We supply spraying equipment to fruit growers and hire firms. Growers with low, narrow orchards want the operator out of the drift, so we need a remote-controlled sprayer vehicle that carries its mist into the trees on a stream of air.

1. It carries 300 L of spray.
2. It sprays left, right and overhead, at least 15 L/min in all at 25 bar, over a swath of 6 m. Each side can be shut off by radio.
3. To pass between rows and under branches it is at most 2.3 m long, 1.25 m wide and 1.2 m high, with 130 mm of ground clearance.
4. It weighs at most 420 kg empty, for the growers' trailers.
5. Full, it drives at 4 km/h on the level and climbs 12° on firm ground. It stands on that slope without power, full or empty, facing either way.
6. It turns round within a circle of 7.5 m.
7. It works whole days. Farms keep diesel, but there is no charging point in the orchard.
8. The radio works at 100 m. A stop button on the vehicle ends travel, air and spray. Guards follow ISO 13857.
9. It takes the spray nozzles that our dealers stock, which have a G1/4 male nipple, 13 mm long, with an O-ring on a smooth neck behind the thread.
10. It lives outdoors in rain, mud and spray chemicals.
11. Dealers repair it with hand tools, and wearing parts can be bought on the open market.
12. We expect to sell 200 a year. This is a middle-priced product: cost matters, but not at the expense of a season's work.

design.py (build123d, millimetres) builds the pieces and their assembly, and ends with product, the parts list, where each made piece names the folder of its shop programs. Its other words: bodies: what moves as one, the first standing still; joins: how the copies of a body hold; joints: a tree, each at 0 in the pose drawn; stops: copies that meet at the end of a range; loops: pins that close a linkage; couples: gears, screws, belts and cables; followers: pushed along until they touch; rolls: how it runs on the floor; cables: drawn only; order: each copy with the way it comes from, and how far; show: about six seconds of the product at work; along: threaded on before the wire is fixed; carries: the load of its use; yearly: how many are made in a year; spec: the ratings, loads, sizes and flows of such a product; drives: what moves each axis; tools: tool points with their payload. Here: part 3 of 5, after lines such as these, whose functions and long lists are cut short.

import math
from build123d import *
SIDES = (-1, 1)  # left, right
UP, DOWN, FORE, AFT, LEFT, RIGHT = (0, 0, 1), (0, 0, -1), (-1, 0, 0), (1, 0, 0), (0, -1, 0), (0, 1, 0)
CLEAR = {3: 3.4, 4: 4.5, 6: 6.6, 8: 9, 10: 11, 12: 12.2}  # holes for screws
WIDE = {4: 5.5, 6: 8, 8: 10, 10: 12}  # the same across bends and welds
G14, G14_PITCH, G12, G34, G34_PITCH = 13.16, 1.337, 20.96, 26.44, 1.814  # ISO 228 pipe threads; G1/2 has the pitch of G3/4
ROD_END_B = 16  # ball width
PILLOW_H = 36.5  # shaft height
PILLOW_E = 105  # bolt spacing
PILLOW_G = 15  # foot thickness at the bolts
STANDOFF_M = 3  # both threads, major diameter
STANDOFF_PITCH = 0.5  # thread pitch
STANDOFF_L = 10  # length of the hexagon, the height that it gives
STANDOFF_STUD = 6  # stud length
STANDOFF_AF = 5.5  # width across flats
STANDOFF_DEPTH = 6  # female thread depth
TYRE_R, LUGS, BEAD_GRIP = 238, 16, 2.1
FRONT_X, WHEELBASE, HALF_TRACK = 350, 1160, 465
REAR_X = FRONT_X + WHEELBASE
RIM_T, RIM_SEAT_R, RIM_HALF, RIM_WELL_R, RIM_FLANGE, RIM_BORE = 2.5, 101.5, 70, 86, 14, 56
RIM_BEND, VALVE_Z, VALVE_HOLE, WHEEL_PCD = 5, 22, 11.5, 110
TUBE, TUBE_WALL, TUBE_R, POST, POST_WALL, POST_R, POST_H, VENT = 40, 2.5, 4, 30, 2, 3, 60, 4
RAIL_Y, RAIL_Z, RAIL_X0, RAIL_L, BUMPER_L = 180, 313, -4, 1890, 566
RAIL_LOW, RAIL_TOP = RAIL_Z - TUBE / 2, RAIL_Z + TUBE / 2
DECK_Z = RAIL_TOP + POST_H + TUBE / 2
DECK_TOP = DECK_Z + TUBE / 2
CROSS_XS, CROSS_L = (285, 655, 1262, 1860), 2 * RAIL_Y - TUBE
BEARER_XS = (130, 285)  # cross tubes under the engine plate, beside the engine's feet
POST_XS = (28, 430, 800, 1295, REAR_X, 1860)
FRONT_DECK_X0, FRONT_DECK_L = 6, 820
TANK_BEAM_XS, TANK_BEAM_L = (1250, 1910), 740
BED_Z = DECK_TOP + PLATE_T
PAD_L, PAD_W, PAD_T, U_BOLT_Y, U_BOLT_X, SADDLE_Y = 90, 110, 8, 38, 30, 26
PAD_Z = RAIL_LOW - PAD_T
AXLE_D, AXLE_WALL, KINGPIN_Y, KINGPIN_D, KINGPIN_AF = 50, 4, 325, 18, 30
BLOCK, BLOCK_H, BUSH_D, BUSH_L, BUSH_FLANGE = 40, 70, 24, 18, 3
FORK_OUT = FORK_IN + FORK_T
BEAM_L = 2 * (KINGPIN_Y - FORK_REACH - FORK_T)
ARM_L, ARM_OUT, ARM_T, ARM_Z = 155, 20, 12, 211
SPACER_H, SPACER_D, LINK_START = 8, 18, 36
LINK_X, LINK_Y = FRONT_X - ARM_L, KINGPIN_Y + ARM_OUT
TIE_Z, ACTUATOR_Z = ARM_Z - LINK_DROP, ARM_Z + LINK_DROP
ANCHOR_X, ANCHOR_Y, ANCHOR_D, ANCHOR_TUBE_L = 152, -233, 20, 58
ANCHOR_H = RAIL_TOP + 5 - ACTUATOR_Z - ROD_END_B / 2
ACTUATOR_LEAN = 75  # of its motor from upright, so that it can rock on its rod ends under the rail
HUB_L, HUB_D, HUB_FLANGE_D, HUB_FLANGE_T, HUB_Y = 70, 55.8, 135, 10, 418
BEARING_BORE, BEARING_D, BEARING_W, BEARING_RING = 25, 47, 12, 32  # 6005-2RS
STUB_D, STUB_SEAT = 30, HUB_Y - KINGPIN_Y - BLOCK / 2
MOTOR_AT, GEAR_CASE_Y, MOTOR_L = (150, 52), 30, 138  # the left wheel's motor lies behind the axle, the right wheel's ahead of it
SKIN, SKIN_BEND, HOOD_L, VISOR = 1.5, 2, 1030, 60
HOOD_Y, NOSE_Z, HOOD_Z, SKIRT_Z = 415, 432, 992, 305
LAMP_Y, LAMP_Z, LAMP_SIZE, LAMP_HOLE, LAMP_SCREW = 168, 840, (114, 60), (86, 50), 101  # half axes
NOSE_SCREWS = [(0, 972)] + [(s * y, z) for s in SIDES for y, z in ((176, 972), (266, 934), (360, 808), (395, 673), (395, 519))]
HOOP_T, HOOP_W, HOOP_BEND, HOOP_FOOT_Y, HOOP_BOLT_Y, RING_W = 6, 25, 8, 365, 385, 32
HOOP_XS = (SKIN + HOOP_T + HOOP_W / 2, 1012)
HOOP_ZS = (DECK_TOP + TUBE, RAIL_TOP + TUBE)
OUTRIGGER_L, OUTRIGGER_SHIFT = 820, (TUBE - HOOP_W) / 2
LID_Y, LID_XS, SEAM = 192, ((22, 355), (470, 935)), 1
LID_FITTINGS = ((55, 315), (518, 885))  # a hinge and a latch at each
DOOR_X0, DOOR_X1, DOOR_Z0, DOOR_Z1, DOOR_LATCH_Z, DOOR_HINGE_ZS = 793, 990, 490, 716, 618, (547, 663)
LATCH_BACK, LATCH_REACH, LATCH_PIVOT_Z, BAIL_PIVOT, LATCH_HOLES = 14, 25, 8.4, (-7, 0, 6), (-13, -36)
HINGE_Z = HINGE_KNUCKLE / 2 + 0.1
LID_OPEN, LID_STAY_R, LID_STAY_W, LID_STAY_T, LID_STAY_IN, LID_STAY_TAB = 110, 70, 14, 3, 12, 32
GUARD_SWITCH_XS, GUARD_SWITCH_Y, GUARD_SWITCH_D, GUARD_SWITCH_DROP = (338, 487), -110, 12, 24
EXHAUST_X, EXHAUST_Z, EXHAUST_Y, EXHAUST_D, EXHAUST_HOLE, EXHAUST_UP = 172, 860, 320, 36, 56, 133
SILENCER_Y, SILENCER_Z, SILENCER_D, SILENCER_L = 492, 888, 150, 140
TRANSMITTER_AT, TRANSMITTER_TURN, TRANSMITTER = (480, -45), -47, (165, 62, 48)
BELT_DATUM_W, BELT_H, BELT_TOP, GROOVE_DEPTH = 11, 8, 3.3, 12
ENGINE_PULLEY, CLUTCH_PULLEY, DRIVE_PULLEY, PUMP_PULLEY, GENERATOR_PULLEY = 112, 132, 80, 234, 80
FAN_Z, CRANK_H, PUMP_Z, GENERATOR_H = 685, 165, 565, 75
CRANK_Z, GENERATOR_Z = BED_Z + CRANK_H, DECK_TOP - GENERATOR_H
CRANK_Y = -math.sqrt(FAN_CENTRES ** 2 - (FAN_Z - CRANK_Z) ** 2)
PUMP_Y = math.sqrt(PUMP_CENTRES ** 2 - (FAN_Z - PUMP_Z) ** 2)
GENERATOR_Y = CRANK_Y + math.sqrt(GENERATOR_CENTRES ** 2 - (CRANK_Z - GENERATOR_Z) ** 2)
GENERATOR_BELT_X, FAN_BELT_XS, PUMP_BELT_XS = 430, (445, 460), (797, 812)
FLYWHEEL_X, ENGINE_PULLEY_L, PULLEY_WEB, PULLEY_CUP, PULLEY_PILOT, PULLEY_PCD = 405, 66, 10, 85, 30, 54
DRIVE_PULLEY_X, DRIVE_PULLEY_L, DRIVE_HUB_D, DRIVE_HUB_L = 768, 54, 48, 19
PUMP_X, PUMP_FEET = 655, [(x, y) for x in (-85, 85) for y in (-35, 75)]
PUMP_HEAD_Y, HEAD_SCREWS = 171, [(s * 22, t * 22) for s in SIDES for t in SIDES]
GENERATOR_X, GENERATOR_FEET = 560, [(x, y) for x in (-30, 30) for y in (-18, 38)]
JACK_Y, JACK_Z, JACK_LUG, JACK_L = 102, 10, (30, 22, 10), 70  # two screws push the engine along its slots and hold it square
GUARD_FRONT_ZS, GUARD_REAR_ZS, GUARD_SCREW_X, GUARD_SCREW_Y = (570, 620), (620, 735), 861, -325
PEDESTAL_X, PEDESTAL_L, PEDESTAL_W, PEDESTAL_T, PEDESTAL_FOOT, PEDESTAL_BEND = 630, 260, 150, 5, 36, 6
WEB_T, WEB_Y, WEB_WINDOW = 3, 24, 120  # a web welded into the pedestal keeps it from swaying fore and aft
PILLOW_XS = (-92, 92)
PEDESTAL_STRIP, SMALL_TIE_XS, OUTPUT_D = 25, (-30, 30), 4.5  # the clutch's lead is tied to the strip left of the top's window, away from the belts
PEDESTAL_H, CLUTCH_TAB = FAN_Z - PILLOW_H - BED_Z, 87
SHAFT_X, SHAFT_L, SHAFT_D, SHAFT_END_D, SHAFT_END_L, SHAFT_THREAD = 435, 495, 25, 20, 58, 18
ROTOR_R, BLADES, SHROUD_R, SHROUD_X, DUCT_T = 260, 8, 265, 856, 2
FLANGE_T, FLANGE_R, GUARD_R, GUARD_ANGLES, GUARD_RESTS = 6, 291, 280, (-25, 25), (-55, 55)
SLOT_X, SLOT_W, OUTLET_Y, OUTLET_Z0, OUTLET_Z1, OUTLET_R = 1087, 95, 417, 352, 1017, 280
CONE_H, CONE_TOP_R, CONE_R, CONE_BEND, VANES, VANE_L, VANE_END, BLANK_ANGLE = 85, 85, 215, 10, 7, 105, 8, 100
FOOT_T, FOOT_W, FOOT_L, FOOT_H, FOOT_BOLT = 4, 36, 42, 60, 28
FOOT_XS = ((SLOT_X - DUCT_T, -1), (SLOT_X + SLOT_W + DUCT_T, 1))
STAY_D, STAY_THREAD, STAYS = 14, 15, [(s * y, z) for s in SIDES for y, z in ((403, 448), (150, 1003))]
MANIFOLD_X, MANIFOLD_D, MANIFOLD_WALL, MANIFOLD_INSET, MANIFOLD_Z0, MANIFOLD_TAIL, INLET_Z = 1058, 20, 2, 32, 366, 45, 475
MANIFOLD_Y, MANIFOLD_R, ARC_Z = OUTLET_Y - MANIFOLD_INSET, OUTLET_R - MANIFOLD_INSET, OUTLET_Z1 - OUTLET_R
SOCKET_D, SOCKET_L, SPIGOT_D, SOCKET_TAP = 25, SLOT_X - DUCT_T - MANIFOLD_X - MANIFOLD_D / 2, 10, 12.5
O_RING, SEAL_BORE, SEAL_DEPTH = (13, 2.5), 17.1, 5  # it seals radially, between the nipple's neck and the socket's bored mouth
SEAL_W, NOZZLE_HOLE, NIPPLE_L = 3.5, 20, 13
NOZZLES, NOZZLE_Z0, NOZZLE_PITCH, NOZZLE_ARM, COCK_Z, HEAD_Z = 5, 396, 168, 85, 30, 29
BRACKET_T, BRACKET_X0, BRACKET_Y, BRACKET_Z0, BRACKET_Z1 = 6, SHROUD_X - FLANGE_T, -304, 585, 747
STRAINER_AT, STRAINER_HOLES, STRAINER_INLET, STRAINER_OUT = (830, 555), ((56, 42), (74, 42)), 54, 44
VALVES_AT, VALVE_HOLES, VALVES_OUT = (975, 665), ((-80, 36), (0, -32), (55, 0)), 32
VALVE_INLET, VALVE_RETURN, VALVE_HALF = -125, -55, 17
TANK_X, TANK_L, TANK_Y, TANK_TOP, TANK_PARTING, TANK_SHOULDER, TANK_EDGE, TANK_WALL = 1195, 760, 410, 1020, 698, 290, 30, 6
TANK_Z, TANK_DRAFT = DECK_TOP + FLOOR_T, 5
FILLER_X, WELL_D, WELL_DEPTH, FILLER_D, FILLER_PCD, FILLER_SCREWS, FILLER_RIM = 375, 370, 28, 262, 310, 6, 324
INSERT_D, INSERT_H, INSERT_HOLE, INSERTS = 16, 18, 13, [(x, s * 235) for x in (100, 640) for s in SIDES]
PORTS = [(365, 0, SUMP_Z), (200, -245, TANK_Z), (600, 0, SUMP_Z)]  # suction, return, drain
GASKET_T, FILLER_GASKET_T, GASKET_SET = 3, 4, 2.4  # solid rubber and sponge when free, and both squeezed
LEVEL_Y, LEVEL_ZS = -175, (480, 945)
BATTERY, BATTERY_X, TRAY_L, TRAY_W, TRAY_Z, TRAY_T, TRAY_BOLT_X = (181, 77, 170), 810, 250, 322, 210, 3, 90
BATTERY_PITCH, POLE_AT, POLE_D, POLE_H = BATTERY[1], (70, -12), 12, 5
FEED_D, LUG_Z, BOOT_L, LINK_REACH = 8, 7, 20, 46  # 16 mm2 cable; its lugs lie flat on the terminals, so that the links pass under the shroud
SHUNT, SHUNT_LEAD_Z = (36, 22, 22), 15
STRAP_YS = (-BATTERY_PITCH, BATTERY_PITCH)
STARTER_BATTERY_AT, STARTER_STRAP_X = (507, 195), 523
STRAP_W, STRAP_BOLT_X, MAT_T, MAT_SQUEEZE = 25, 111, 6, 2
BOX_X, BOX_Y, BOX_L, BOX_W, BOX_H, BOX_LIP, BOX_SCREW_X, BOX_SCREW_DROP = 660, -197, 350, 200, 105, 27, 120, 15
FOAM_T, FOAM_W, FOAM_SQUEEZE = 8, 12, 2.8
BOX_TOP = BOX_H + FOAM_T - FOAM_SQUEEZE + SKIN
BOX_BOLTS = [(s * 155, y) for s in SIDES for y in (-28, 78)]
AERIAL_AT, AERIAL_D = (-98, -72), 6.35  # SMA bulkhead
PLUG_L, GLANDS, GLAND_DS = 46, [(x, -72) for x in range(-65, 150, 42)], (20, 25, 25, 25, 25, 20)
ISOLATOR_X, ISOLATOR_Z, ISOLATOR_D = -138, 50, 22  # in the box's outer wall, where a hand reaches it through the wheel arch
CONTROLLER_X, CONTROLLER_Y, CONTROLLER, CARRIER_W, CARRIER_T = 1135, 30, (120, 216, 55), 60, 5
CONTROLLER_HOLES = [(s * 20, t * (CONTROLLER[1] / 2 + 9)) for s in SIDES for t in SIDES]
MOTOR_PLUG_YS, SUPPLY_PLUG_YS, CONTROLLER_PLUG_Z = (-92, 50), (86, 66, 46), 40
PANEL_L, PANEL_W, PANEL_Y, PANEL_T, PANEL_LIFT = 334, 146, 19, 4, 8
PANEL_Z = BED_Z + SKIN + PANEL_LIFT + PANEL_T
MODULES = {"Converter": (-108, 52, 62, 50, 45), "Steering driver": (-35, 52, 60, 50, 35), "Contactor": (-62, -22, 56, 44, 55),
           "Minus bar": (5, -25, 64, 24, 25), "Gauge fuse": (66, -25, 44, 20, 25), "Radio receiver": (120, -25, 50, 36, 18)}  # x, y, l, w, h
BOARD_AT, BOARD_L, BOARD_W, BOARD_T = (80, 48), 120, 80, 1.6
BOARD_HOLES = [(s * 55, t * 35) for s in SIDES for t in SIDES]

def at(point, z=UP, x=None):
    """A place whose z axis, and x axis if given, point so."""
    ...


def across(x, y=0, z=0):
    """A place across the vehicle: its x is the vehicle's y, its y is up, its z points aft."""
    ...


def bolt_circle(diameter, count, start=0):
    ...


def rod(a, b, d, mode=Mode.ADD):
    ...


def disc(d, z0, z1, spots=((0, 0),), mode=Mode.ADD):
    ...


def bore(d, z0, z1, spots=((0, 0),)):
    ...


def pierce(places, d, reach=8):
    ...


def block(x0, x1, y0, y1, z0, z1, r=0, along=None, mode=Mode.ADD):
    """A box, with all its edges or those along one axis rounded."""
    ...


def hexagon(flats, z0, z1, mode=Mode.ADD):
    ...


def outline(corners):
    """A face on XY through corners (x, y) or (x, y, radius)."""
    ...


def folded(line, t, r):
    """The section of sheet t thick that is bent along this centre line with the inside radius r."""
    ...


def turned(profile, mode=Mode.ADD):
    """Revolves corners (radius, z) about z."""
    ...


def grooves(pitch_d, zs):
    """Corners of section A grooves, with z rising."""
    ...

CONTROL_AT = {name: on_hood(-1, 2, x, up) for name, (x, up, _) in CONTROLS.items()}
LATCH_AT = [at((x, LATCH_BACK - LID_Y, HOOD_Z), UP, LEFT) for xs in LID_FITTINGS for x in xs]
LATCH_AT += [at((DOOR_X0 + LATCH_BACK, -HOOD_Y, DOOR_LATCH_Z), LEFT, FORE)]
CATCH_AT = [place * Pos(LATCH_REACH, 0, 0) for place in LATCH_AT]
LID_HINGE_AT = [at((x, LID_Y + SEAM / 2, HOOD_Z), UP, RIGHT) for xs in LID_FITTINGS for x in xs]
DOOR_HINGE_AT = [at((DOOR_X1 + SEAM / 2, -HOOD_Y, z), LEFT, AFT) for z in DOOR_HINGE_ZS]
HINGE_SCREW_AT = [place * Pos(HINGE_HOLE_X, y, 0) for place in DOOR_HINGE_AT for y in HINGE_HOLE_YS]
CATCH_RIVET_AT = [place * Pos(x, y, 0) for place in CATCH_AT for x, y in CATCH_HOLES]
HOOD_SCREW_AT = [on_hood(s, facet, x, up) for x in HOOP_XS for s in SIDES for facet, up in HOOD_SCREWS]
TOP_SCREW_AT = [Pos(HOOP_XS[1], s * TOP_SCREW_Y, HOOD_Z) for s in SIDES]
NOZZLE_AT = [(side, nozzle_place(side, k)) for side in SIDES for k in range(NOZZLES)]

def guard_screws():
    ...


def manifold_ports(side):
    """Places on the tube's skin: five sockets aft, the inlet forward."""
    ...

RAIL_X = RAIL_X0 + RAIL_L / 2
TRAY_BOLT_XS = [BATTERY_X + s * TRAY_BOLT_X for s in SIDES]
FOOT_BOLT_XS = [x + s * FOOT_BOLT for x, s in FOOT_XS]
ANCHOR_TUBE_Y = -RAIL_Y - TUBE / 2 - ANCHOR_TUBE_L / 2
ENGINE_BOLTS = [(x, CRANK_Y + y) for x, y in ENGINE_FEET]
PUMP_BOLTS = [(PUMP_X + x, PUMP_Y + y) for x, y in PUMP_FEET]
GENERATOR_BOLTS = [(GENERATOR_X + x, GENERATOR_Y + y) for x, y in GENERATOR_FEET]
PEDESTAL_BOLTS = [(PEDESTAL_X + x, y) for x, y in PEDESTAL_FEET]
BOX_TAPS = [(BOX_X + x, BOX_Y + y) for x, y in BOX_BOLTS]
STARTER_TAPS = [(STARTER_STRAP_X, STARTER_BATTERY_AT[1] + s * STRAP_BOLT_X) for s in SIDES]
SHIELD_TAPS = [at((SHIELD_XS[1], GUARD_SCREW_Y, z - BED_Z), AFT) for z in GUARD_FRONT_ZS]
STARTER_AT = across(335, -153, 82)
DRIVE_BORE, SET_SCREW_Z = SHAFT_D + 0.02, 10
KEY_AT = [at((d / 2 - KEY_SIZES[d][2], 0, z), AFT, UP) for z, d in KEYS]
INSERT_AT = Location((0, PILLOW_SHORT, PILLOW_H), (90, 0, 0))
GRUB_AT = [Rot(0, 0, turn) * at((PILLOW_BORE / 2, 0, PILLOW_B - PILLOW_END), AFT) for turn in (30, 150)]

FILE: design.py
def make_pump_crank():
    rim, zs = PUMP_PULLEY / 2 + BELT_TOP, [x - PUMP_X for x in PUMP_BELT_XS]
    z0, z1 = zs[0] - 10, zs[1] + 10
    with BuildPart() as crank:
        turned([(0, -68), (11, -68), (11, -56), (26, -56), (26, 56), (11, 56), (11, z0), (24, z0), (26, z0 + 13), (rim - 20, z0 + 13), (rim - 18, z0), (rim, z0),
                *grooves(PUMP_PULLEY, zs), (rim, z1), (rim - 18, z1), (rim - 20, z1 - 13), (26, z1 - 13), (24, z1), (0, z1)])
        bore(56, z0, z1, bolt_circle(126, 5))
    return crank.part


def make_generator():
    with BuildPart() as case:
        turned([(10.05, -112), (30, -112), (34, -100), (65, -96, 6), (65, -76), (61, -76), (61, 30), (65, 30), (65, 52, 8), (0, 52), (0, 20.1), (10.05, 20.1)])
        block(-30, 50, 30, GENERATOR_H, -42, 42, 6, Axis.Y)
        bore(80, -70.1, 20.1)
        for x, y in GENERATOR_FEET:
            rod((y, GENERATOR_H - 18, x), (y, GENERATOR_H, x), 8, Mode.SUBTRACT)
    return case.part


def make_generator_rotor():
    rim, z = GENERATOR_PULLEY / 2 + BELT_TOP, GENERATOR_BELT_X - GENERATOR_X
    with BuildPart() as rotor:
        turned([(0, z - 10), (rim, z - 10), *grooves(GENERATOR_PULLEY, [z]), (rim, z + 10), (10, z + 10), (10, -70), (39.5, -70), (39.5, 20), (0, 20)])
    return rotor.part


# ---------------------------------------------------------------- strainer and section valves

BRACKET_TAPS = [(x + a, z + b) for (x, z), holes in ((STRAINER_AT, STRAINER_HOLES), (VALVES_AT, VALVE_HOLES)) for a, b in holes]
GUARD_TAPS = [(GUARD_SCREW_X, z) for z in GUARD_REAR_ZS]
VALVE_PORTS = [at((VALVE_INLET, 0, VALVES_OUT), FORE), *(at((s * 21, -VALVE_HALF, VALVES_OUT), LEFT) for s in SIDES)]
GAUGE_PORT = Pos(VALVE_INLET + 22, 0, VALVES_OUT + VALVE_HALF)


def make_valve_bracket():
    x1 = SLOT_X - DUCT_T
    with BuildPart() as bracket:
        extrude(outline([(BRACKET_X0, BRACKET_Z0, 10), (920, BRACKET_Z0), (x1, 630), (x1, 700), (880, BRACKET_Z1), (BRACKET_X0, BRACKET_Z1)]), -BRACKET_T)
        bore(6, -BRACKET_T, 0, BRACKET_TAPS + GUARD_TAPS)
        block(885, 1010, 648, 686, -BRACKET_T, 0, 15, Axis.Z, Mode.SUBTRACT)
    return bracket.part


def make_strainer():
    """One barb is on the head, the other under the cock, and the cock is on the tank's side of the bowl, which unscrews downward."""
    x, z = STRAINER_INLET, STRAINER_OUT
    with BuildPart() as strainer:
        block(x - 8, x + 30, -10, 52, 0, 4, 6, Axis.Z)
        block(x - 8, x + 14, -10, 16, 4, z)
        block(-26, 26, -18, 22, z - 30, z + 30, 12, Axis.Y)
        rod((0, -18, z), (0, -80, z), 56)
        rod((-26, 0, z), (-56, 0, z), 19)
        block(26, x + 17, -17, 17, z - 17, z + 17, 6, Axis.X)  # cock and its handle
        block(x - 16, x + 16, -3, 3, z + 17, z + 33, 2, Axis.Z)
        rod((x, -17, z), (x, -47, z), 19)
        bore(CLEAR[6], 0, 4, STRAINER_HOLES)
    return strainer.part


def make_section_valves():
    """Inlet, gauge, regulator with its return, and the two solenoid valves."""
    z = VALVES_OUT
    with BuildPart() as valves:
        block(-95, 66, -42, 46, 0, 4, 6, Axis.Z)
        block(-90, 40, -12, 12, 4, z)
        block(VALVE_INLET, 40, -VALVE_HALF, VALVE_HALF, z - VALVE_HALF, z + VALVE_HALF, 4, Axis.X)
        for s in SIDES:
            rod((s * 21, VALVE_HALF, z), (s * 21, 62, z), 36)  # coil
        disc(24, z, 78, [(VALVE_RETURN, 0)])
        disc(40, 78, 94, [(VALVE_RETURN, 0)])
        rod((VALVE_RETURN, -VALVE_HALF, z), (VALVE_RETURN, -47, z), 19)
        pierce(VALVE_PORTS[:1], G12, 14)
        pierce(VALVE_PORTS[1:], G14, 14)
        pierce(VALVE_PORTS[1:], SEAL_BORE, SEAL_DEPTH)
        pierce([GAUGE_PORT], G14, 14)
        bore(CLEAR[6], 0, 4, VALVE_HOLES)
    return valves.part


def make_pressure_gauge():
    with BuildPart() as gauge:
        turned([(0, -11), (G14 / 2, -11), (G14 / 2, 0), (8, 0), (8, 12), (25, 12, 3), (25, 38), (23, 38), (23, 35), (0, 35)])
        with Locations((0, 0, 35)), PolarLocations(19, 13, -45, 292.5):
            Box(5, 0.8, 0.6, mode=Mode.SUBTRACT)
        block(-0.6, 0.6, -5, 16, 35, 36)
    return gauge.part


# ---------------------------------------------------------------- batteries and controls

def make_battery():
    length, width, height = BATTERY
    with BuildPart() as battery:
        block(-length / 2, length / 2, -width / 2, width / 2, 0, height, 4, Axis.Z)
        disc(POLE_D, height, height + POLE_H, [(s * POLE_AT[0], POLE_AT[1]) for s in SIDES])
    return battery.part


def make_terminal_boot():
    """The lead leaves along x."""
    roof = LUG_Z + FEED_D / 2 + 1  # over the ring lug and its screw, which are part of the lead
    with BuildPart() as boot:
        turned([(0, 0), (9, 0), (9, roof + 4, 2), (0, roof + 4)])
        rod((0, 0, LUG_Z), (BOOT_L, 0, LUG_Z), FEED_D + 4)
        bore(POLE_D - 0.4, 0, roof)
        rod((0, 0, LUG_Z), (BOOT_L, 0, LUG_Z), FEED_D, Mode.SUBTRACT)
    return boot.part


def make_main_fuse():
    """It sits on the plus terminal itself; the lead leaves its side."""
    with BuildPart() as fuse:
        block(-11, 11, -14, 11, 0, 26, 3, Axis.Z)
        bore(POLE_D, 0, POLE_H)
    return fuse.part


def make_charge_shunt():
    """It sits on the minus terminal itself, so all of the pack's current passes it; the minus lead leaves aft, the sense lead forward."""
    length, width, height = SHUNT
    with BuildPart() as shunt:
        block(-length / 2, length / 2, -width / 2, width / 2, 0, height, 3, Axis.Z)
        bore(POLE_D, 0, POLE_H)
    return shunt.part


def make_isolator():
    with BuildPart() as switch:
        disc(42, -26, -SKIN)
        disc(8, -38, -26, [(s * 11, 0) for s in SIDES])  # studs
        disc(ISOLATOR_D, -SKIN, 14)
        bore(12, 0, 14)
    return switch.part


def make_isolator_key():
    with BuildPart() as key:
        disc(12, 0, 22)
        block(-20, 20, -4, 4, 18, 34, 3)
    return key.part


def make_motor_controller():
    """It hangs fins down in the open air; the motors' sockets face aft, those for supply and signals forward."""
    length, width, height = CONTROLLER
    with BuildPart() as case:
        block(-CARRIER_W / 2, CARRIER_W / 2, -width / 2 - 17, width / 2 + 17, 0, 4, 4, Axis.Z)
        block(-length / 2, length / 2, -width / 2, width / 2, 0, height + 12, 4, Axis.Z)
        with Locations((0, 0, height + 12)), GridLocations(0, 10, 1, 20):
            Box(length, 6, 24, mode=Mode.SUBTRACT)
        for s, ys, d in ((1, MOTOR_PLUG_YS, 26), (-1, SUPPLY_PLUG_YS, 15)):
            for y in ys:
                rod((s * length / 2, y, CONTROLLER_PLUG_Z), (s * (length / 2 + 32), y, CONTROLLER_PLUG_Z), d)
        bore(CLEAR[6], 0, 4, CONTROLLER_HOLES)
    return case.part


CARRIER_TAPS = [(x, CONTROLLER_Y + y) for x, y in CONTROLLER_HOLES]


def make_controller_carrier():
    with BuildPart() as carrier:
        block(-CARRIER_W / 2, CARRIER_W / 2, -CROSS_L / 2, CROSS_L / 2, 0, CARRIER_T)
        bore(6, 0, CARRIER_T, CARRIER_TAPS)
        block(-14, 14, CONTROLLER_Y - 95, CONTROLLER_Y + 95, 0, CARRIER_T, 10, Axis.Z, Mode.SUBTRACT)
    return carrier.part


MAT = (BATTERY[0], BATTERY[1] - 11, 4)  # length, width, corner radius
FOAM_OUT, FOAM_IN = (BOX_L + 2, BOX_W + 2, 1), (BOX_L - 2 * FOAM_W, BOX_W - 2 * FOAM_W, 5)


def make_battery_mat():
    with BuildPart() as mat:
        with BuildSketch():
            RectangleRounded(*MAT)
        extrude(amount=MAT_T)
    return mat.part


def make_battery_tray():
    y, t = TRAY_W / 2 - TRAY_T / 2, TRAY_T / 2
    half = [(RAIL_Y + TUBE / 2, RAIL_LOW - TRAY_Z - t), (y, RAIL_LOW - TRAY_Z - t), (y, t)]
    with BuildPart() as tray:
        extrude(Plane.YZ * folded([*half, *((-a, b) for a, b in half[::-1])], TRAY_T, TRAY_T), TRAY_L / 2, both=True)
        pierce([Pos(s * TRAY_BOLT_X, k * RAIL_Y, RAIL_LOW - TRAY_Z) for s in SIDES for k in SIDES], WIDE[8])
        bore(WIDE[6], 0, TRAY_T, [(s * STRAP_BOLT_X, y) for s in SIDES for y in STRAP_YS])
    return tray.part


STRAP_X = BATTERY[0] / 2 + 1.5 * TRAY_T
STRAP_HALF = [(TRAY_L / 2, TRAY_T / 2), (STRAP_X, TRAY_T / 2), (STRAP_X, MAT_T - MAT_SQUEEZE + BATTERY[2] + TRAY_T / 2)]
STRAP_LINE = [*STRAP_HALF, *((-x, z) for x, z in STRAP_HALF[::-1])]


def make_battery_strap():
    with BuildPart() as strap:
        extrude(Plane.XZ * folded(STRAP_LINE, TRAY_T, TRAY_T), STRAP_W / 2, both=True)
        bore(WIDE[6], 0, TRAY_T, [(s * STRAP_BOLT_X, 0) for s in SIDES])
    return strap.part


def pan(length, width, height):
    """Sheet with four walls folded up, which meet at the corners."""
    relief, t = 2 * SKIN + SKIN_BEND, SKIN / 2  # the corners and their reliefs are welded shut
    with BuildPart() as sheet:
        for plane, span, run in ((Plane.XZ, length, width), (Plane.YZ, width, length)):
            line = [(t - span / 2, height), (t - span / 2, t), (span / 2 - t, t), (span / 2 - t, height)]
            extrude(plane * folded(line, SKIN, SKIN_BEND), run / 2 - relief, both=True)
            for x, _ in line[::3]:
                extrude(plane * outline([(x - t, relief), (x + t, relief), (x + t, height), (x - t, height)]), run / 2 - SKIN - 0.2, both=True)
    return sheet.part


BOX_SCREW_AT = [at((s * BOX_SCREW_X, k * BOX_W / 2, BOX_H - BOX_SCREW_DROP), (0, k, 0)) for s in SIDES for k in SIDES]
CLINCH_HOLE, LID_PLAY = 5.4, 1.5
ISOLATOR_AT = at((ISOLATOR_X, -BOX_W / 2, ISOLATOR_Z), LEFT, AFT)

def make_control_box():
    with BuildPart() as box:
        add(pan(BOX_L, BOX_W, BOX_H))
        bore(7, 0, SKIN, BOX_BOLTS)
        for spot, d in zip(GLANDS, GLAND_DS):
            bore(d + 0.5, 0, SKIN, [spot])
        pierce([ISOLATOR_AT], ISOLATOR_D + 0.5)
        bore(CLEAR[6], 0, SKIN, [AERIAL_AT])
        pierce(BOX_SCREW_AT, CLINCH_HOLE)
    return box.part


def make_box_lid():
    with BuildPart() as cover:
        add(pan(BOX_L + 2 * (SKIN + LID_PLAY), BOX_W + 2 * (SKIN + LID_PLAY), BOX_LIP + SKIN + SKIN_BEND))
        pierce([Pos(0, 0, BOX_TOP - 2 * (BOX_H - BOX_SCREW_DROP)) * place for place in BOX_SCREW_AT], CLEAR[8])
    return cover.part


def make_box_gasket():
    with BuildPart() as gasket:
        with BuildSketch():
            RectangleRounded(*FOAM_OUT)
            RectangleRounded(*FOAM_IN, mode=Mode.SUBTRACT)
        extrude(amount=FOAM_T)
    return gasket.part


def make_clinch_nut():
    with BuildPart() as nut:
        disc(7.9, 0, 2)
        disc(CLINCH_HOLE, -0.9, 0)
        bore(4, -1, 2)
    return nut.part


def module_holes(length):
    return [(s * (length / 2 - 5), 0) for s in SIDES]


MODULE_TAPS = [(x + a, y) for x, y, length, _, _ in MODULES.values() for a, _ in module_holes(length)]
BOARD_TAPS = [(BOARD_AT[0] + x, BOARD_AT[1] + y) for x, y in BOARD_HOLES]


def make_mounting_plate():
    with BuildPart() as plate:
        block(-PANEL_L / 2, PANEL_L / 2, PANEL_Y - PANEL_W / 2, PANEL_Y + PANEL_W / 2, -PANEL_T, 0, 4, Axis.Z)
        bore(7, -PANEL_T, 0, BOX_BOLTS)
        bore(4, -PANEL_T, 0, MODULE_TAPS)
        bore(3, -PANEL_T, 0, BOARD_TAPS)
    return plate.part


def make_module(name):
    """A bought electrical unit on a foot with two screws; the converter and the steering driver have fins."""
    _, _, length, width, height = MODULES[name]
    with BuildPart() as module:
        block(-length / 2, length / 2, -width / 2, width / 2, 0, 3, 3, Axis.Z)
        block(11 - length / 2, length / 2 - 11, -width / 2, width / 2, 3, height, 3, Axis.Z)
        if width >= 50:
            with Locations((0, 0, height)), GridLocations(0, 8, 1, width // 8 - 1):
                Box(length, 4, 14, mode=Mode.SUBTRACT)
        bore(CLEAR[4], 0, 3, module_holes(length))
    return module.part


def make_control_board():
    with BuildPart() as board:
        block(-BOARD_L / 2, BOARD_L / 2, -BOARD_W / 2, BOARD_W / 2, 0, BOARD_T)
        bore(3.2, 0, BOARD_T, BOARD_HOLES)
    return board.part


def make_standoff():
    up, down = (Align.CENTER, Align.CENTER, Align.MIN), (Align.CENTER, Align.CENTER, Align.MAX)
    with BuildPart() as standoff:
        Cylinder(0.59 * STANDOFF_AF, STANDOFF_L, align=up)
        chamfer(standoff.edges().filter_by(GeomType.CIRCLE), 0.08 * STANDOFF_AF)  # turned ends, which cut the hexagon's corners
        with BuildSketch():
            RegularPolygon(STANDOFF_AF / 2, 6, major_radius=False, rotation=30)
        extrude(amount=STANDOFF_L, mode=Mode.INTERSECT)
        with Locations((0, 0, STANDOFF_L)):
            Cylinder(STANDOFF_M / 2, STANDOFF_DEPTH, align=down, mode=Mode.SUBTRACT)  # female thread, at its major diameter
        Cylinder(STANDOFF_M / 2 - 0.65 * STANDOFF_PITCH, 1.5 * STANDOFF_PITCH, align=down)  # undercut
        with Locations((0, 0, -1.5 * STANDOFF_PITCH)):
            Cylinder(STANDOFF_M / 2, STANDOFF_STUD - 1.5 * STANDOFF_PITCH, align=down)  # stud
        chamfer(standoff.edges().group_by(Axis.Z)[0], 0.6 * STANDOFF_PITCH)
    return standoff.part


def make_aerial():
    with BuildPart() as aerial:
        turned([(0, -10), (AERIAL_D / 2, -10), (AERIAL_D / 2, 0), (5.5, 0), (5.5, 12), (4, 52, 3), (0, 52)])
    return aerial.part


def make_hood_plug():
    with BuildPart() as plug:
        turned([(0, -9), (GLAND_DS[-1] / 2, -9), (GLAND_DS[-1] / 2, 0), (11, 0), (11, 6), (13, 6), (13, 18), (10, 18), (10, 34), (8.5, 34), (8.5, PLUG_L, 3), (0, PLUG_L)])
        hexagon(25, 0, 3)
    return plug.part


def make_gland(d):
    r = d / 2
    with BuildPart() as gland:
        turned([(0, -9), (r, -9), (r, 0), (r + 0.6, 0), (r + 0.6, 10), (r + 2, 10), (r + 2, 27, 5), (0, 27)])
        hexagon(d + 5, 0, 6)
        bore(d - 7, -9, 27)  # its seal closes on the leads
    return gland.part


# ---------------------------------------------------------------- where the copies stand

CROSSWISE = Rot(0, 0, 90)
WHEEL_AT = [at((x, s * HALF_TRACK, TYRE_R), (0, s, 0), FORE) for x in (FRONT_X, REAR_X) for s in SIDES]
PAD_AT = [Pos(x, s * RAIL_Y, PAD_Z) for x in (FRONT_X, REAR_X) for s in SIDES]
KINGPIN_AT = [at((FRONT_X, s * KINGPIN_Y, TYRE_R), UP, (s, 0, 0)) for s in SIDES]
HUB_AT = [at((FRONT_X, s * HUB_Y, TYRE_R), (0, s, 0), FORE) for s in SIDES]
BEARING_AT = [place * Pos(0, 0, z) for place in HUB_AT for z in (0, HUB_L - BEARING_W)]
PUSH = Vector(LINK_X - ANCHOR_X, LINK_Y - ANCHOR_Y).normalized()
ROD_END_AT = [*(at((LINK_X, s * LINK_Y, TIE_Z), (0, -s, 0), UP) for s in SIDES),
              at((ANCHOR_X, ANCHOR_Y, ACTUATOR_Z), PUSH, UP), at((LINK_X, LINK_Y, ACTUATOR_Z), -PUSH, UP)]
EYE_AT = [place * at((0, 0, 0), DOWN, RIGHT) for place in ROD_END_AT]
ACTUATOR_AT = ROD_END_AT[2] * Rot(0, 0, ACTUATOR_LEAN)
TRACTION_AT = [at((REAR_X - s * MOTOR_AT[0], s * GEAR_CASE_Y, TYRE_R + MOTOR_AT[1]), (0, -s, 0)) for s in SIDES]
CONTROLLER_AT = at((CONTROLLER_X, CONTROLLER_Y, RAIL_Z + 6), DOWN, AFT)
ENGINE_AT, PUMP_AT = Pos(0, CRANK_Y, CRANK_Z), Pos(PUMP_X, PUMP_Y, PUMP_Z)
GENERATOR_AT, SHAFT_AT = across(GENERATOR_X, GENERATOR_Y, GENERATOR_Z), across(SHAFT_X, 0, FAN_Z)
ROTOR_AT = SHAFT_AT * Pos(0, 0, SHAFT_L - SHAFT_END_L)
PILLOW_AT = [Pos(PEDESTAL_X + x, 0, FAN_Z - PILLOW_H) * CROSSWISE for x in PILLOW_XS]
SHAFT_TIP_AT = [at((SHAFT_X - 1, 0, FAN_Z), FORE), at((SHAFT_X + SHAFT_L + 1, 0, FAN_Z), AFT)]
INLET_AT = across(SHROUD_X - FLANGE_T, 0, FAN_Z)
STAY_END_AT = [at((x, y, z), (s, 0, 0)) for x, s in FOOT_XS for y, z in STAYS]
MANIFOLD_AT, BRACKET_AT, TANK_AT = Pos(MANIFOLD_X, 0, 0), at((0, BRACKET_Y, 0), LEFT, AFT), Pos(TANK_X, 0, 0)
FILLER_AT = Pos(TANK_X + FILLER_X, 0, TANK_TOP - WELL_DEPTH + GASKET_SET)
BULKHEAD_AT = [at((TANK_X + x, y, z - GASKET_SET), DOWN, barb) for (x, y, z), barb in zip(PORTS, (LEFT, FORE, FORE))]
LEVEL_AT = [at((TANK_X + TANK_L + GASKET_SET, LEVEL_Y, z), AFT, barb) for z, barb in zip(LEVEL_ZS, (UP, DOWN))]
FILTER_AT, SECTIONS_AT = BRACKET_AT * Pos(*STRAINER_AT), BRACKET_AT * Pos(*VALVES_AT)
LAMP_AT = [at((0, s * LAMP_Y, LAMP_Z), FORE, LEFT) for s in SIDES]
BOX_AT, PANEL_AT = Pos(BOX_X, BOX_Y, BED_Z), Pos(BOX_X, BOX_Y, PANEL_Z)
HANDSET_AT = Pos(*TRANSMITTER_AT, HOOD_Z) * Rot(0, 0, TRANSMITTER_TURN)
TRAY_BOLTS, FOOT_BOLTS = ([(x, s * RAIL_Y) for x in xs for s in SIDES] for xs in (TRAY_BOLT_XS, FOOT_BOLT_XS))
HOOP_BOLTS = [(x, s * HOOP_BOLT_Y, z) for x, z in zip(HOOP_XS, HOOP_ZS) for s in SIDES]
OVER = Rot(180, 0, 0)
BEHIND_SKIN, BEHIND_WALL = Pos(0, 0, -SKIN) * OVER, Pos(0, 0, -GASKET_SET - TANK_WALL) * OVER
UNDER_FLANGE = -(GASKET_T + GASKET_SET) / 2
INLET_SOCKET_AT = [MANIFOLD_AT * manifold_ports(s)[-1] for s in SIDES]
SECTION_END_AT = [*(SECTIONS_AT * port for port in VALVE_PORTS[1:]), *(place * Pos(0, 0, SOCKET_L) for place in INLET_SOCKET_AT)]
PUMP_PORT = Pos(58, PUMP_HEAD_Y, 56)
MAT_AT = [*(Pos(BATTERY_X, (k - 1.5) * BATTERY_PITCH, TRAY_Z + TRAY_T) * Rot(0, 0, 180 * k) for k in range(4)),
          Pos(*STARTER_BATTERY_AT, BED_Z) * Rot(0, 0, -90)]
POLES = {(k, s): place * Pos(s * POLE_AT[0], POLE_AT[1], MAT_T - MAT_SQUEEZE + BATTERY[2]) for k, place in enumerate(MAT_AT) for s in SIDES}
PLUS, MINUS = (0, 1), (3, -1)  # the rear terminals of the leftmost and the rightmost battery
BOOT_AT = {(k, s): place * at((0, 0, 0), UP, (s, 0, 0) if k < 4 else LEFT)  # the pack's point over the nearer end, the starter battery's toward the engine
           for (k, s), place in POLES.items() if (k, s) not in (PLUS, MINUS)}
SHUNT_AT = Pos(POLES[MINUS].position)
GUARD_SWITCH_AT = [Pos(x, GUARD_SWITCH_Y, HOOD_Z - SKIN - GUARD_SWITCH_DROP) for x in GUARD_SWITCH_XS]


def belt_place(x, start, end):
    return at((x, *start), AFT, (0, end[0] - start[0], end[1] - start[1]))


def level(spots, z, direction=UP):
    return [at((x, y, z), direction, AFT) for x, y in spots]


def lifted(places, z):
    return [place * Pos(0, 0, z) for place in places]


PLACES = {
    "Rail": [Pos(RAIL_X, s * RAIL_Y, RAIL_Z) for s in SIDES],
    "Bumper": [Pos(RAIL_X0 - TUBE / 2, 0, RAIL_Z) * CROSSWISE],
    "Cross tube": [Pos(x, 0, z) * CROSSWISE for xs, z in ((CROSS_XS, RAIL_Z), (BEARER_XS, DECK_Z)) for x in xs],
    "Post": [at((x, s * RAIL_Y, RAIL_TOP + POST_H / 2), (0, s, 0), UP) for x in POST_XS for s in SIDES],
    "Front deck rail": [Pos(FRONT_DECK_X0 + FRONT_DECK_L / 2, s * RAIL_Y, DECK_Z) for s in SIDES],
    "Rear deck rail": [Pos(sum(TANK_BEAM_XS) / 2, s * RAIL_Y, DECK_Z) for s in SIDES],
    "Tank beam": [Pos(x, 0, DECK_Z) * CROSSWISE for x in TANK_BEAM_XS],
    "Outrigger": [Pos(x + OUTRIGGER_SHIFT, 0, z - TUBE / 2) * CROSSWISE for x, z in zip(HOOP_XS, HOOP_ZS)],
    "Anchor tube": [Pos(ANCHOR_X, ANCHOR_TUBE_Y, RAIL_Z) * CROSSWISE],
    "Anchor post": [at((ANCHOR_X, ANCHOR_Y, ACTUATOR_Z + ROD_END_B / 2 + ANCHOR_H), DOWN)],
    "Crush sleeve": [*level(TRAY_BOLTS + FOOT_BOLTS, RAIL_LOW), *(Pos(x, y, z - TUBE) for x, y, z in HOOP_BOLTS)],
    "Engine plate": [Pos(0, 0, DECK_TOP)],
    "Machine plate": [Pos(0, 0, DECK_TOP)],
    "Belt shield": [Pos(0, 0, BED_Z)],
    "Shield apron": [Pos(0, 0, BED_Z)],
    "Belt guard": [BRACKET_AT],
    "Jack lug": [at((x, JACK_Y, BED_Z), RIGHT, FORE) for x in BEARER_XS],
    "Controller carrier": [Pos(CONTROLLER_X, 0, CONTROLLER_AT.position.Z)],
    "Tank floor": [Pos(TANK_X, 0, DECK_TOP)],
    "Axle pad": PAD_AT,
    "U-bolt": [place * Pos(0, s * U_BOLT_Y, TYRE_R - PAD_Z) for place in PAD_AT for s in SIDES],
    "Front beam": [at((FRONT_X, -BEAM_L / 2, TYRE_R), RIGHT, DOWN)],
    "Saddle": [at((FRONT_X, s * RAIL_Y + k * SADDLE_Y, TYRE_R), LEFT, AFT) for s in SIDES for k in SIDES],
    "Fork": KINGPIN_AT,
    "Stop block": [*(place * Pos(0, -KINGPIN_AF / 2 - 0.2, FORK_OUT) for place in KINGPIN_AT),
                   *(MAT_AT[4] * at((x, s * (BATTERY[1] / 2 + 0.3), 0), (0, s, 0), (s, 0, 0)) for x, s in ((-50, -1), (50, -1), (0, 1)))],
    "Knuckle block": KINGPIN_AT,
    "Stub axle": lifted(HUB_AT, -STUB_SEAT),
    "Steering arm": [at((FRONT_X, s * KINGPIN_Y, ARM_Z), (0, 0, s), AFT) for s in SIDES],
    "Kingpin bush": [place * turn * Pos(0, 0, BLOCK_H / 2) for place in KINGPIN_AT for turn in (Location(), OVER)],
    "Kingpin": [place * Pos(0, 0, FORK_OUT) * OVER for place in KINGPIN_AT],
    "Hub": HUB_AT,
    "Hub bearing inner ring": BEARING_AT,
    "Hub bearing outer ring": BEARING_AT,
    "Bearing sleeve": lifted(HUB_AT, BEARING_W),
    "Tie rod": lifted(ROD_END_AT[:1], LINK_START),
    "Rod end body": EYE_AT,
    "Rod end ball": EYE_AT,
    "Link spacer": [*(Pos(LINK_X, s * LINK_Y, TIE_Z + ROD_END_B / 2) for s in SIDES), Pos(LINK_X, LINK_Y, ARM_Z + ARM_T / 2)],
    "Steering actuator housing": [ACTUATOR_AT],
    "Steering actuator rod": [ACTUATOR_AT],
    "Rear axle housing": [Pos(REAR_X, 0, TYRE_R)],
    "Traction motor": TRACTION_AT,
    "Parking brake": lifted(TRACTION_AT, MOTOR_L),
    "Motor controller": [CONTROLLER_AT],
    "Half shaft": lifted(WHEEL_AT[2:], -HALF_TRACK),
    "Tyre": [at(place.position, RIGHT, DOWN) for place in WHEEL_AT],
    "Outer rim": WHEEL_AT,
    "Inner rim": [place * OVER for place in WHEEL_AT],
    "Tyre valve": [place * at((RIM_WELL_R, 0, VALVE_Z), FORE) for place in WHEEL_AT],
    "Engine block": [ENGINE_AT],
    "Fuel tank": [ENGINE_AT],
    "Starter motor": [ENGINE_AT * STARTER_AT],
    "Oil filler": [at((50, -74, 570), FORE)],
    "Speed knob": [at((50, 40, 578), FORE)],
    "Crankshaft": [across(0, CRANK_Y, CRANK_Z)],
    "Silencer": [across(EXHAUST_X, SILENCER_Y, SILENCER_Z)],
    "Silencer lock ring": [at((EXHAUST_X, EXHAUST_Y, EXHAUST_Z), RIGHT)],
    "Engine pulley": [across(FLYWHEEL_X, CRANK_Y, CRANK_Z)],
    "Fan belt": [belt_place(x, (CRANK_Y, CRANK_Z), (0, FAN_Z)) for x in FAN_BELT_XS],
    "Pump belt": [belt_place(x, (0, FAN_Z), (PUMP_Y, PUMP_Z)) for x in PUMP_BELT_XS],
    "Generator belt": [belt_place(GENERATOR_BELT_X, (CRANK_Y, CRANK_Z), (GENERATOR_Y, GENERATOR_Z))],
    "Generator": [GENERATOR_AT],
    "Generator rotor": [GENERATOR_AT],
    "Pedestal": [Pos(PEDESTAL_X, 0, BED_Z)],
    "Pedestal web": [at((PEDESTAL_X, WEB_Y + WEB_T, BED_Z), LEFT, AFT)],
    "Pillow housing": PILLOW_AT,
    "Pillow outer ring": PILLOW_AT,
    "Pillow inner ring": PILLOW_AT,
    "Pillow grub screw": [place * INSERT_AT * grub for place in PILLOW_AT for grub in lifted(GRUB_AT, 5)],
    "Fan shaft": [SHAFT_AT],
    "End key": [SHAFT_AT * place for place in KEY_AT[::2]],
    "Pulley key": [SHAFT_AT * KEY_AT[1]],
    "Drive pulley": [across(DRIVE_PULLEY_X, 0, FAN_Z)],
    "Clutch pulley": [SHAFT_AT],
    "Clutch coil": [SHAFT_AT],
    "Rotor hub": [ROTOR_AT],
    "Rotor blade": [ROTOR_AT * Pos(0, 0, SHAFT_END_L / 2) * Rot(0, 0, 360 * k / BLADES) for k in range(BLADES)],
    "Guard half": [INLET_AT * Rot(0, 0, 180), INLET_AT],
    "Pump crankcase": [PUMP_AT],
    "Pump head": [PUMP_AT],
    "Pump crank": [across(PUMP_X, PUMP_Y, PUMP_Z)],
    "Front plate": [across(SLOT_X - DUCT_T)],
    "Back plate": [across(SLOT_X + SLOT_W)],
    "Outlet floor": [Pos(SLOT_X, 0, OUTLET_Z0)],
    "Shroud": [across(SHROUD_X, 0, FAN_Z)],
    "Inlet flange": [INLET_AT],
    "Blanking plate": [across(SLOT_X, 0, FAN_Z) * Rot(0, 0, -90 - BLANK_ANGLE / 2)],
    "Cone": [across(SLOT_X + SLOT_W - CONE_H, 0, FAN_Z)],
    "Vane": [Pos(SLOT_X, 0, FAN_Z) * Rot(90 + 360 * k / VANES, 0, 0) for k in range(VANES)],
    "Outlet guard": [across(SLOT_X - VANE_END, 0, FAN_Z)],
    "Outlet foot": [at((x, k * RAIL_Y, RAIL_TOP), UP, (s, 0, 0)) for x, s in FOOT_XS for k in SIDES],
    "Stay": [across(SLOT_X, y, z) for y, z in STAYS],
    "Left manifold": [MANIFOLD_AT],
    "Right manifold": [MANIFOLD_AT],
    "Socket": [MANIFOLD_AT * place for s in SIDES for place in manifold_ports(s)],
    "Manifold plug": [place for s in SIDES for place in (at((MANIFOLD_X, s * MANIFOLD_Y, MANIFOLD_Z0), DOWN),
                      at((MANIFOLD_X, s * (MANIFOLD_Y - MANIFOLD_R - MANIFOLD_TAIL), ARC_Z + MANIFOLD_R), (0, -s, 0)))],
    "Nozzle O-ring": [place * Pos(0, 0, SEAL_W / 2 - SEAL_DEPTH - DUCT_T) for _, place in NOZZLE_AT],
    "Hose O-ring": lifted(SECTION_END_AT, SEAL_W / 2 - SEAL_DEPTH),
    "Nozzle body": [place for _, place in NOZZLE_AT],
    "Nozzle head": [place * at((0, NOZZLE_ARM, HEAD_Z), (s, 0, 0), UP) for s, place in NOZZLE_AT],
    "Nozzle lever": [place * at((0, 0, COCK_Z), (s, 0, 0), UP) for s, place in NOZZLE_AT],
    "Valve bracket": [BRACKET_AT],
    "Strainer": [BRACKET_AT * Pos(*STRAINER_AT)],
    "Section valves": [BRACKET_AT * Pos(*VALVES_AT)],
    "Pressure gauge": [SECTIONS_AT * GAUGE_PORT],
    "Tank": [TANK_AT],
    "Filler ring": [FILLER_AT],
    "Basket": [FILLER_AT],
    "Tank lid": [FILLER_AT],
    "Tank insert": [Pos(TANK_X + x, y, TANK_Z) for x, y in INSERTS],
    "Filler gasket": lifted([FILLER_AT], -(FILLER_GASKET_T + GASKET_SET) / 2),
    "Port elbow": BULKHEAD_AT[:2],
    "Drain fitting": BULKHEAD_AT[2:],
    "Port gasket": lifted(BULKHEAD_AT, UNDER_FLANGE),
    "Port nut": [place * BEHIND_WALL for place in BULKHEAD_AT],
    "Level elbow": LEVEL_AT,
    "Level gasket": lifted(LEVEL_AT, UNDER_FLANGE),
    "Level nut": [place * BEHIND_WALL for place in LEVEL_AT],
    "Hose clip 26": [*(place * at((36, 0, 25), AFT, UP) for place in BULKHEAD_AT[:2]), FILTER_AT * at((STRAINER_INLET, -37, STRAINER_OUT), LEFT, UP),
                     FILTER_AT * at((-46, 0, STRAINER_OUT), FORE, UP), PUMP_AT * at((0, PUMP_HEAD_Y, -62), DOWN, RIGHT),
                     SECTIONS_AT * at((VALVE_RETURN, -37, VALVES_OUT), LEFT, UP)],
    "Hose end 20": [PUMP_AT * PUMP_PORT, SECTIONS_AT * VALVE_PORTS[0]],
    "Hose end 16": SECTION_END_AT,
    "Hose clip 11": [place * at((17, 0, 14), AFT, RIGHT) for place in LEVEL_AT],
    "Battery tray": [Pos(BATTERY_X, 0, TRAY_Z)],
    "Battery mat": [*MAT_AT[:4], *(at((BATTERY_X, s * (TRAY_W / 2 - TRAY_T), (TRAY_Z + RAIL_LOW) / 2 + 1), (0, -s, 0), AFT) for s in SIDES), MAT_AT[4]],
    "Battery": lifted(MAT_AT[:4], MAT_T - MAT_SQUEEZE),
    "Starter battery": lifted(MAT_AT[4:], MAT_T - MAT_SQUEEZE),
    "Battery strap": [*(Pos(BATTERY_X, y, TRAY_Z + TRAY_T) for y in STRAP_YS), Pos(STARTER_STRAP_X, STARTER_BATTERY_AT[1], BED_Z) * CROSSWISE],
    "Main fuse": [POLES[PLUS]],
    "Charge shunt": [SHUNT_AT],
    "Terminal boot": list(BOOT_AT.values()),
    "Isolator": [BOX_AT * ISOLATOR_AT],
    "Isolator key": [BOX_AT * ISOLATOR_AT],
    "Isolator nut": [BOX_AT * ISOLATOR_AT],
    "Control box": [BOX_AT],
    "Box lid": [BOX_AT * Pos(0, 0, BOX_TOP) * OVER],
    "Box gasket": [BOX_AT * Pos(0, 0, BOX_H - FOAM_SQUEEZE)],
    "Mounting plate": [PANEL_AT],
    "Plate spacer": level(BOX_TAPS, BED_Z + SKIN),
    **{name: [PANEL_AT * Pos(x, y)] for name, (x, y, *_) in MODULES.items()},
    "Control board": [PANEL_AT * Pos(*BOARD_AT, STANDOFF_L)],
    "Standoff": [PANEL_AT * Pos(x, y) for x, y in BOARD_TAPS],
    "Gland": [BOX_AT * Pos(*GLANDS[0]) * OVER],
    "Hood plug": [BOX_AT * Pos(*GLANDS[5]) * OVER],
    "Multi-hole gland": [BOX_AT * Pos(x, y) * OVER for x, y in GLANDS[1:5]],
    "Gland nut": [BOX_AT * Pos(x, y, SKIN) for x, y in GLANDS[::5]],
    "Large gland nut": [BOX_AT * Pos(x, y, SKIN) for x, y in GLANDS[1:5]],
    "Aerial": [BOX_AT * Pos(*AERIAL_AT) * OVER],
    "Aerial nut": [BOX_AT * Pos(*AERIAL_AT, SKIN)],
    "Clinch nut": [BOX_AT * place * BEHIND_SKIN for place in BOX_SCREW_AT],
    "Front hoop": [Pos(HOOP_XS[0], 0, 0)],
    "Rear hoop": [Pos(HOOP_XS[1], 0, 0)],
    "Nose ring": [across(SKIN)],
    "Hood": [Location()],
    "Nose": [across(0)],
    "Front lid": [Pos(LID_XS[0][0], 0, HOOD_Z - SKIN)],
    "Rear lid": [Pos(LID_XS[1][0], 0, HOOD_Z - SKIN)],
    "Door": [at((DOOR_X0, SKIN - HOOD_Y, DOOR_Z0), LEFT, AFT)],
    "Ledge": [*(Pos(sum(xs) / 2, -LID_Y, HOOD_Z - 2 * SKIN) for xs in LID_FITTINGS), at((DOOR_X0, SKIN - HOOD_Y, (DOOR_Z0 + DOOR_Z1) / 2), RIGHT, UP)],
    "Lid stay": [at((x1 - LID_STAY_IN, LID_Y + SEAM / 2, HOOD_Z + HINGE_Z), FORE, LEFT) * Rot(0, 0, -LID_OPEN) for _, x1 in LID_XS],
    "Switch bracket": [Pos(sum(GUARD_SWITCH_XS) / 2, GUARD_SWITCH_Y, HOOD_Z - SKIN)],
    "Lid switch": GUARD_SWITCH_AT,
    "Lid switch plunger": GUARD_SWITCH_AT,
    "Lid switch nut": GUARD_SWITCH_AT,
    "Lid hinge": LID_HINGE_AT,
    "Door hinge": DOOR_HINGE_AT,
    "Hinge flap": LID_HINGE_AT + DOOR_HINGE_AT,
    "Latch base": LATCH_AT,
    "Latch lever": LATCH_AT,
    "Latch bail": LATCH_AT,
    "Catch": CATCH_AT,
    "Lamp bezel": LAMP_AT,
    "Lamp reflector": LAMP_AT,
    "Lamp lens": LAMP_AT,
    "Emergency stop switch": [CONTROL_AT["stop"]],
    "Emergency stop button": [CONTROL_AT["stop"]],
    "Stop switch nut": [CONTROL_AT["stop"]],
    "Light switch": [CONTROL_AT["light"]],
    "Light switch knob": [CONTROL_AT["light"]],
    "Light switch nut": [CONTROL_AT["light"]],
    "Gauge": [CONTROL_AT["gauge"]],
    "Gauge dial": [CONTROL_AT["gauge"]],
    "Gauge nut": [CONTROL_AT["gauge"] * BEHIND_SKIN],
    "Key switch": [CONTROL_AT["key"]],
    "Key switch nut": [CONTROL_AT["key"] * BEHIND_SKIN],
    "Cable clip": [CONTROL_AT["clip"] * BEHIND_SKIN * Rot(0, 0, 180)],
    "Cable tie": [at((x, -RAIL_Y, RAIL_Z), FORE, LEFT) for x in (258, 480, 950)],
    "Hose tie": [*(at((CROSS_XS[1], s * 100, RAIL_Z), RIGHT, DOWN) for s in SIDES), *(at((CROSS_XS[0], y, RAIL_Z), RIGHT, UP) for y in (-130, 40)),
                 at((1380, RAIL_Y, RAIL_Z), FORE, LEFT)],
    "Small cable tie": [at((PEDESTAL_X + x, -PEDESTAL_W / 2, BED_Z + PEDESTAL_H - PEDESTAL_T / 2), FORE, LEFT) for x in SMALL_TIE_XS],
    "Transmitter back": [HANDSET_AT],
    "Transmitter face": [HANDSET_AT],
    "Transmitter cover": [HANDSET_AT],
}

PILLOW_BOLTS = [(PEDESTAL_X + x, s * PILLOW_E / 2) for x in PILLOW_XS for s in SIDES]
STRAP_BOLTS = [(BATTERY_X + s * STRAP_BOLT_X, y) for s in SIDES for y in STRAP_YS]
LAMP_SCREW_AT = [place * Pos(s * LAMP_SCREW, 0) for place in LAMP_AT for s in SIDES]
TAB_AT = at((PEDESTAL_X - PEDESTAL_L / 2, 0, FAN_Z - CLUTCH_TAB), FORE)

FASTENERS = {  # what they hold: the piece, and its places
    "axle nuts": ("Flange nut M10", [place * Pos(s * U_BOLT_X, 0, RAIL_LOW - TYRE_R) for place in PLACES["U-bolt"] for s in SIDES]),
    "kingpin washers": ("Washer M12", [place * OVER * Pos(0, 0, FORK_OUT) for place in KINGPIN_AT]),
    "kingpin nuts": ("Lock nut M12", [place * OVER * Pos(0, 0, FORK_OUT + 2.5) for place in KINGPIN_AT]),
    "hub washers": ("Washer M16", lifted(HUB_AT, HUB_L)),
    "hub nuts": ("Lock nut M16", lifted(HUB_AT, HUB_L + 3)),
    "left link bolt": ("Hex bolt M12x55", level([(LINK_X, -LINK_Y)], ARM_Z + ARM_T / 2)),
    "right link bolt": ("Hex bolt M12x80", level([(LINK_X, LINK_Y)], ACTUATOR_Z + ROD_END_B / 2)),
    "link nuts": ("Lock nut M12", level([(LINK_X, s * LINK_Y) for s in SIDES], TIE_Z - ROD_END_B / 2, DOWN)),
    "anchor nut": ("Lock nut M12", level([(ANCHOR_X, ANCHOR_Y)], ACTUATOR_Z - ROD_END_B / 2, DOWN)),
    "jam nuts": ("Thin nut M12", lifted(ROD_END_AT, LINK_START - 6)),
    "wheel bolts": ("Flange bolt M10x16", [place * Pos(x, y, RIM_T) for place in WHEEL_AT for x, y in bolt_circle(WHEEL_PCD, 4, 45)]),
    "engine bolts": ("Flange bolt M10x35", level(ENGINE_BOLTS, DECK_TOP, DOWN)),
    "engine nuts": ("Flange nut M10", level(ENGINE_BOLTS, BED_Z + 15)),
    "jack screws": ("Hex bolt M8x70", [at((x, CRANK_Y + 238 + JACK_L, BED_Z + JACK_Z), RIGHT) for x in BEARER_XS]),
    "pulley screws": ("Cap screw M8x25", [PLACES["Engine pulley"][0] * Pos(x, y, PULLEY_WEB) for x, y in bolt_circle(PULLEY_PCD, 3)]),
    "generator bolts": ("Flange bolt M8x20", level(GENERATOR_BOLTS, BED_Z)),
    "pump bolts": ("Flange bolt M8x25", level(PUMP_BOLTS, DECK_TOP, DOWN)),
    "head screws": ("Cap screw M8x70", [PUMP_AT * at((x, 200, z), RIGHT) for x, z in HEAD_SCREWS]),
    "pump nuts": ("Flange nut M8", level(PUMP_BOLTS, BED_Z + 8)),
    "pedestal bolts": ("Flange bolt M6x12", level(PEDESTAL_BOLTS, BED_Z + PEDESTAL_T)),

    "pillow bolts": ("Flange bolt M10x35", level(PILLOW_BOLTS, FAN_Z - PILLOW_H + PILLOW_G)),
    "pillow nuts": ("Flange nut M10", level(PILLOW_BOLTS, FAN_Z - PILLOW_H - PEDESTAL_T, DOWN)),
    "pulley set screw": ("Set screw M6x8", [PLACES["Drive pulley"][0] * at((SHAFT_D / 2 + 11, 0, SET_SCREW_Z), AFT)]),
    "shaft washers": ("Large washer M8", SHAFT_TIP_AT),
    "shaft bolts": ("Flange bolt M8x16", lifted(SHAFT_TIP_AT, 1.5)),
    "clutch bolt": ("Flange bolt M8x20", [TAB_AT * Pos(0, 0, 3)]),
    "clutch nut": ("Flange nut M8", [TAB_AT * Pos(0, 0, -PEDESTAL_T) * OVER]),
    "guard screws": ("Flange bolt M6x12", [INLET_AT * Pos(x, y, -3) * OVER for x, y in guard_screws()]),
    "stay washers": ("Large washer M6", STAY_END_AT),
    "stay screws": ("Thread-lock bolt M6x12", lifted(STAY_END_AT, 1.6)),
    "valve screws": ("Flange bolt M6x12", [BRACKET_AT * Pos(x, z, 4) for x, z in BRACKET_TAPS]),
    "belt guard screws": ("Flange bolt M6x12", [*(BRACKET_AT * Pos(x, z, SKIN) for x, z in GUARD_TAPS), *(Pos(SKIN, 0, BED_Z) * place for place in SHIELD_TAPS)]),
    "controller screws": ("Flange bolt M6x12", [CONTROLLER_AT * Pos(x, y, 4) for x, y in CONTROLLER_HOLES]),
    "starter strap screws": ("Flange bolt M6x12", level(STARTER_TAPS, BED_Z + TRAY_T)),
    "outlet bolts": ("Hex bolt M8x55", level(FOOT_BOLTS, RAIL_LOW, DOWN)),
    "outlet nuts": ("Flange nut M8", level(FOOT_BOLTS, RAIL_TOP + FOOT_T)),
    "filler screws": ("Sealing screw", [FILLER_AT * Pos(x, y, 4) for x, y in bolt_circle(FILLER_PCD, FILLER_SCREWS)]),
    "filler nuts": ("Stainless nut", [FILLER_AT * Pos(x, y) * BEHIND_WALL for x, y in bolt_circle(FILLER_PCD, FILLER_SCREWS)]),
    "tank washers": ("Large washer M8", level([(TANK_X + x, y) for x, y in INSERTS], DECK_TOP, DOWN)),
    "tank bolts": ("Flange bolt M8x16", level([(TANK_X + x, y) for x, y in INSERTS], DECK_TOP - 1.5, DOWN)),
    "strap bolts": ("Flange bolt M6x16", level(STRAP_BOLTS, TRAY_Z + 2 * TRAY_T)),
    "strap nuts": ("Flange nut M6", level(STRAP_BOLTS, TRAY_Z, DOWN)),
    "tray bolts": ("Hex bolt M8x55", level(TRAY_BOLTS, RAIL_LOW - TRAY_T, DOWN)),
    "tray nuts": ("Flange nut M8", level(TRAY_BOLTS, RAIL_TOP)),
    "module screws": ("Thread-lock screw M4x8", [PANEL_AT * Pos(x, y, 3) for x, y in MODULE_TAPS]),
    "board screws": ("Cap screw M3x6", lifted(PLACES["Standoff"], STANDOFF_L + BOARD_T)),
    "box screws": ("Cap screw M6x20", level(BOX_TAPS, PANEL_Z)),
    "box lid screws": ("Thumb screw", [BOX_AT * place * Pos(0, 0, LID_PLAY + SKIN) for place in BOX_SCREW_AT]),
    "hoop bolts": ("Hex bolt M8x55", [Pos(x, y, z + HOOP_T) for x, y, z in HOOP_BOLTS]),
    "hoop nuts": ("Flange nut M8", [at((x, y, z - TUBE), DOWN) for x, y, z in HOOP_BOLTS]),
    "hood screws": ("Thread-lock bolt M6x10", HOOD_SCREW_AT + TOP_SCREW_AT),
    "nose screws": ("Thread-lock bolt M6x10", [at((0, y, z), FORE) for y, z in NOSE_SCREWS]),
    "clip screw": ("Thread-lock bolt M6x12", [CONTROL_AT["clip"]]),
    "clip nut": ("Flange nut M6", lifted(PLACES["Cable clip"], SKIN)),
    "hinge screws": ("Thread-lock screw M4x8", lifted(HINGE_SCREW_AT, SKIN)),
    "latch rivets": ("Rivet", [place * Pos(x, 0) * BEHIND_SKIN for place in LATCH_AT for x in LATCH_HOLES]),
    "catch rivets": ("Rivet", [place * BEHIND_SKIN for place in CATCH_RIVET_AT]),
    "lamp screws": ("Pan screw M4x30", lifted(LAMP_SCREW_AT, 19)),
    "lamp nuts": ("Flange nut M4", [place * BEHIND_SKIN for place in LAMP_SCREW_AT]),
}

COPIES = {name: [f"{name}-{k + 1}" for k in range(len(places))] for name, places in PLACES.items()}
for use, (fastener, places) in FASTENERS.items():
    before = PLACES.get(fastener, [])
    COPIES[use] = [f"{fastener}-{len(before) + k + 1}" for k in range(len(places))]
    PLACES[fastener] = before + places
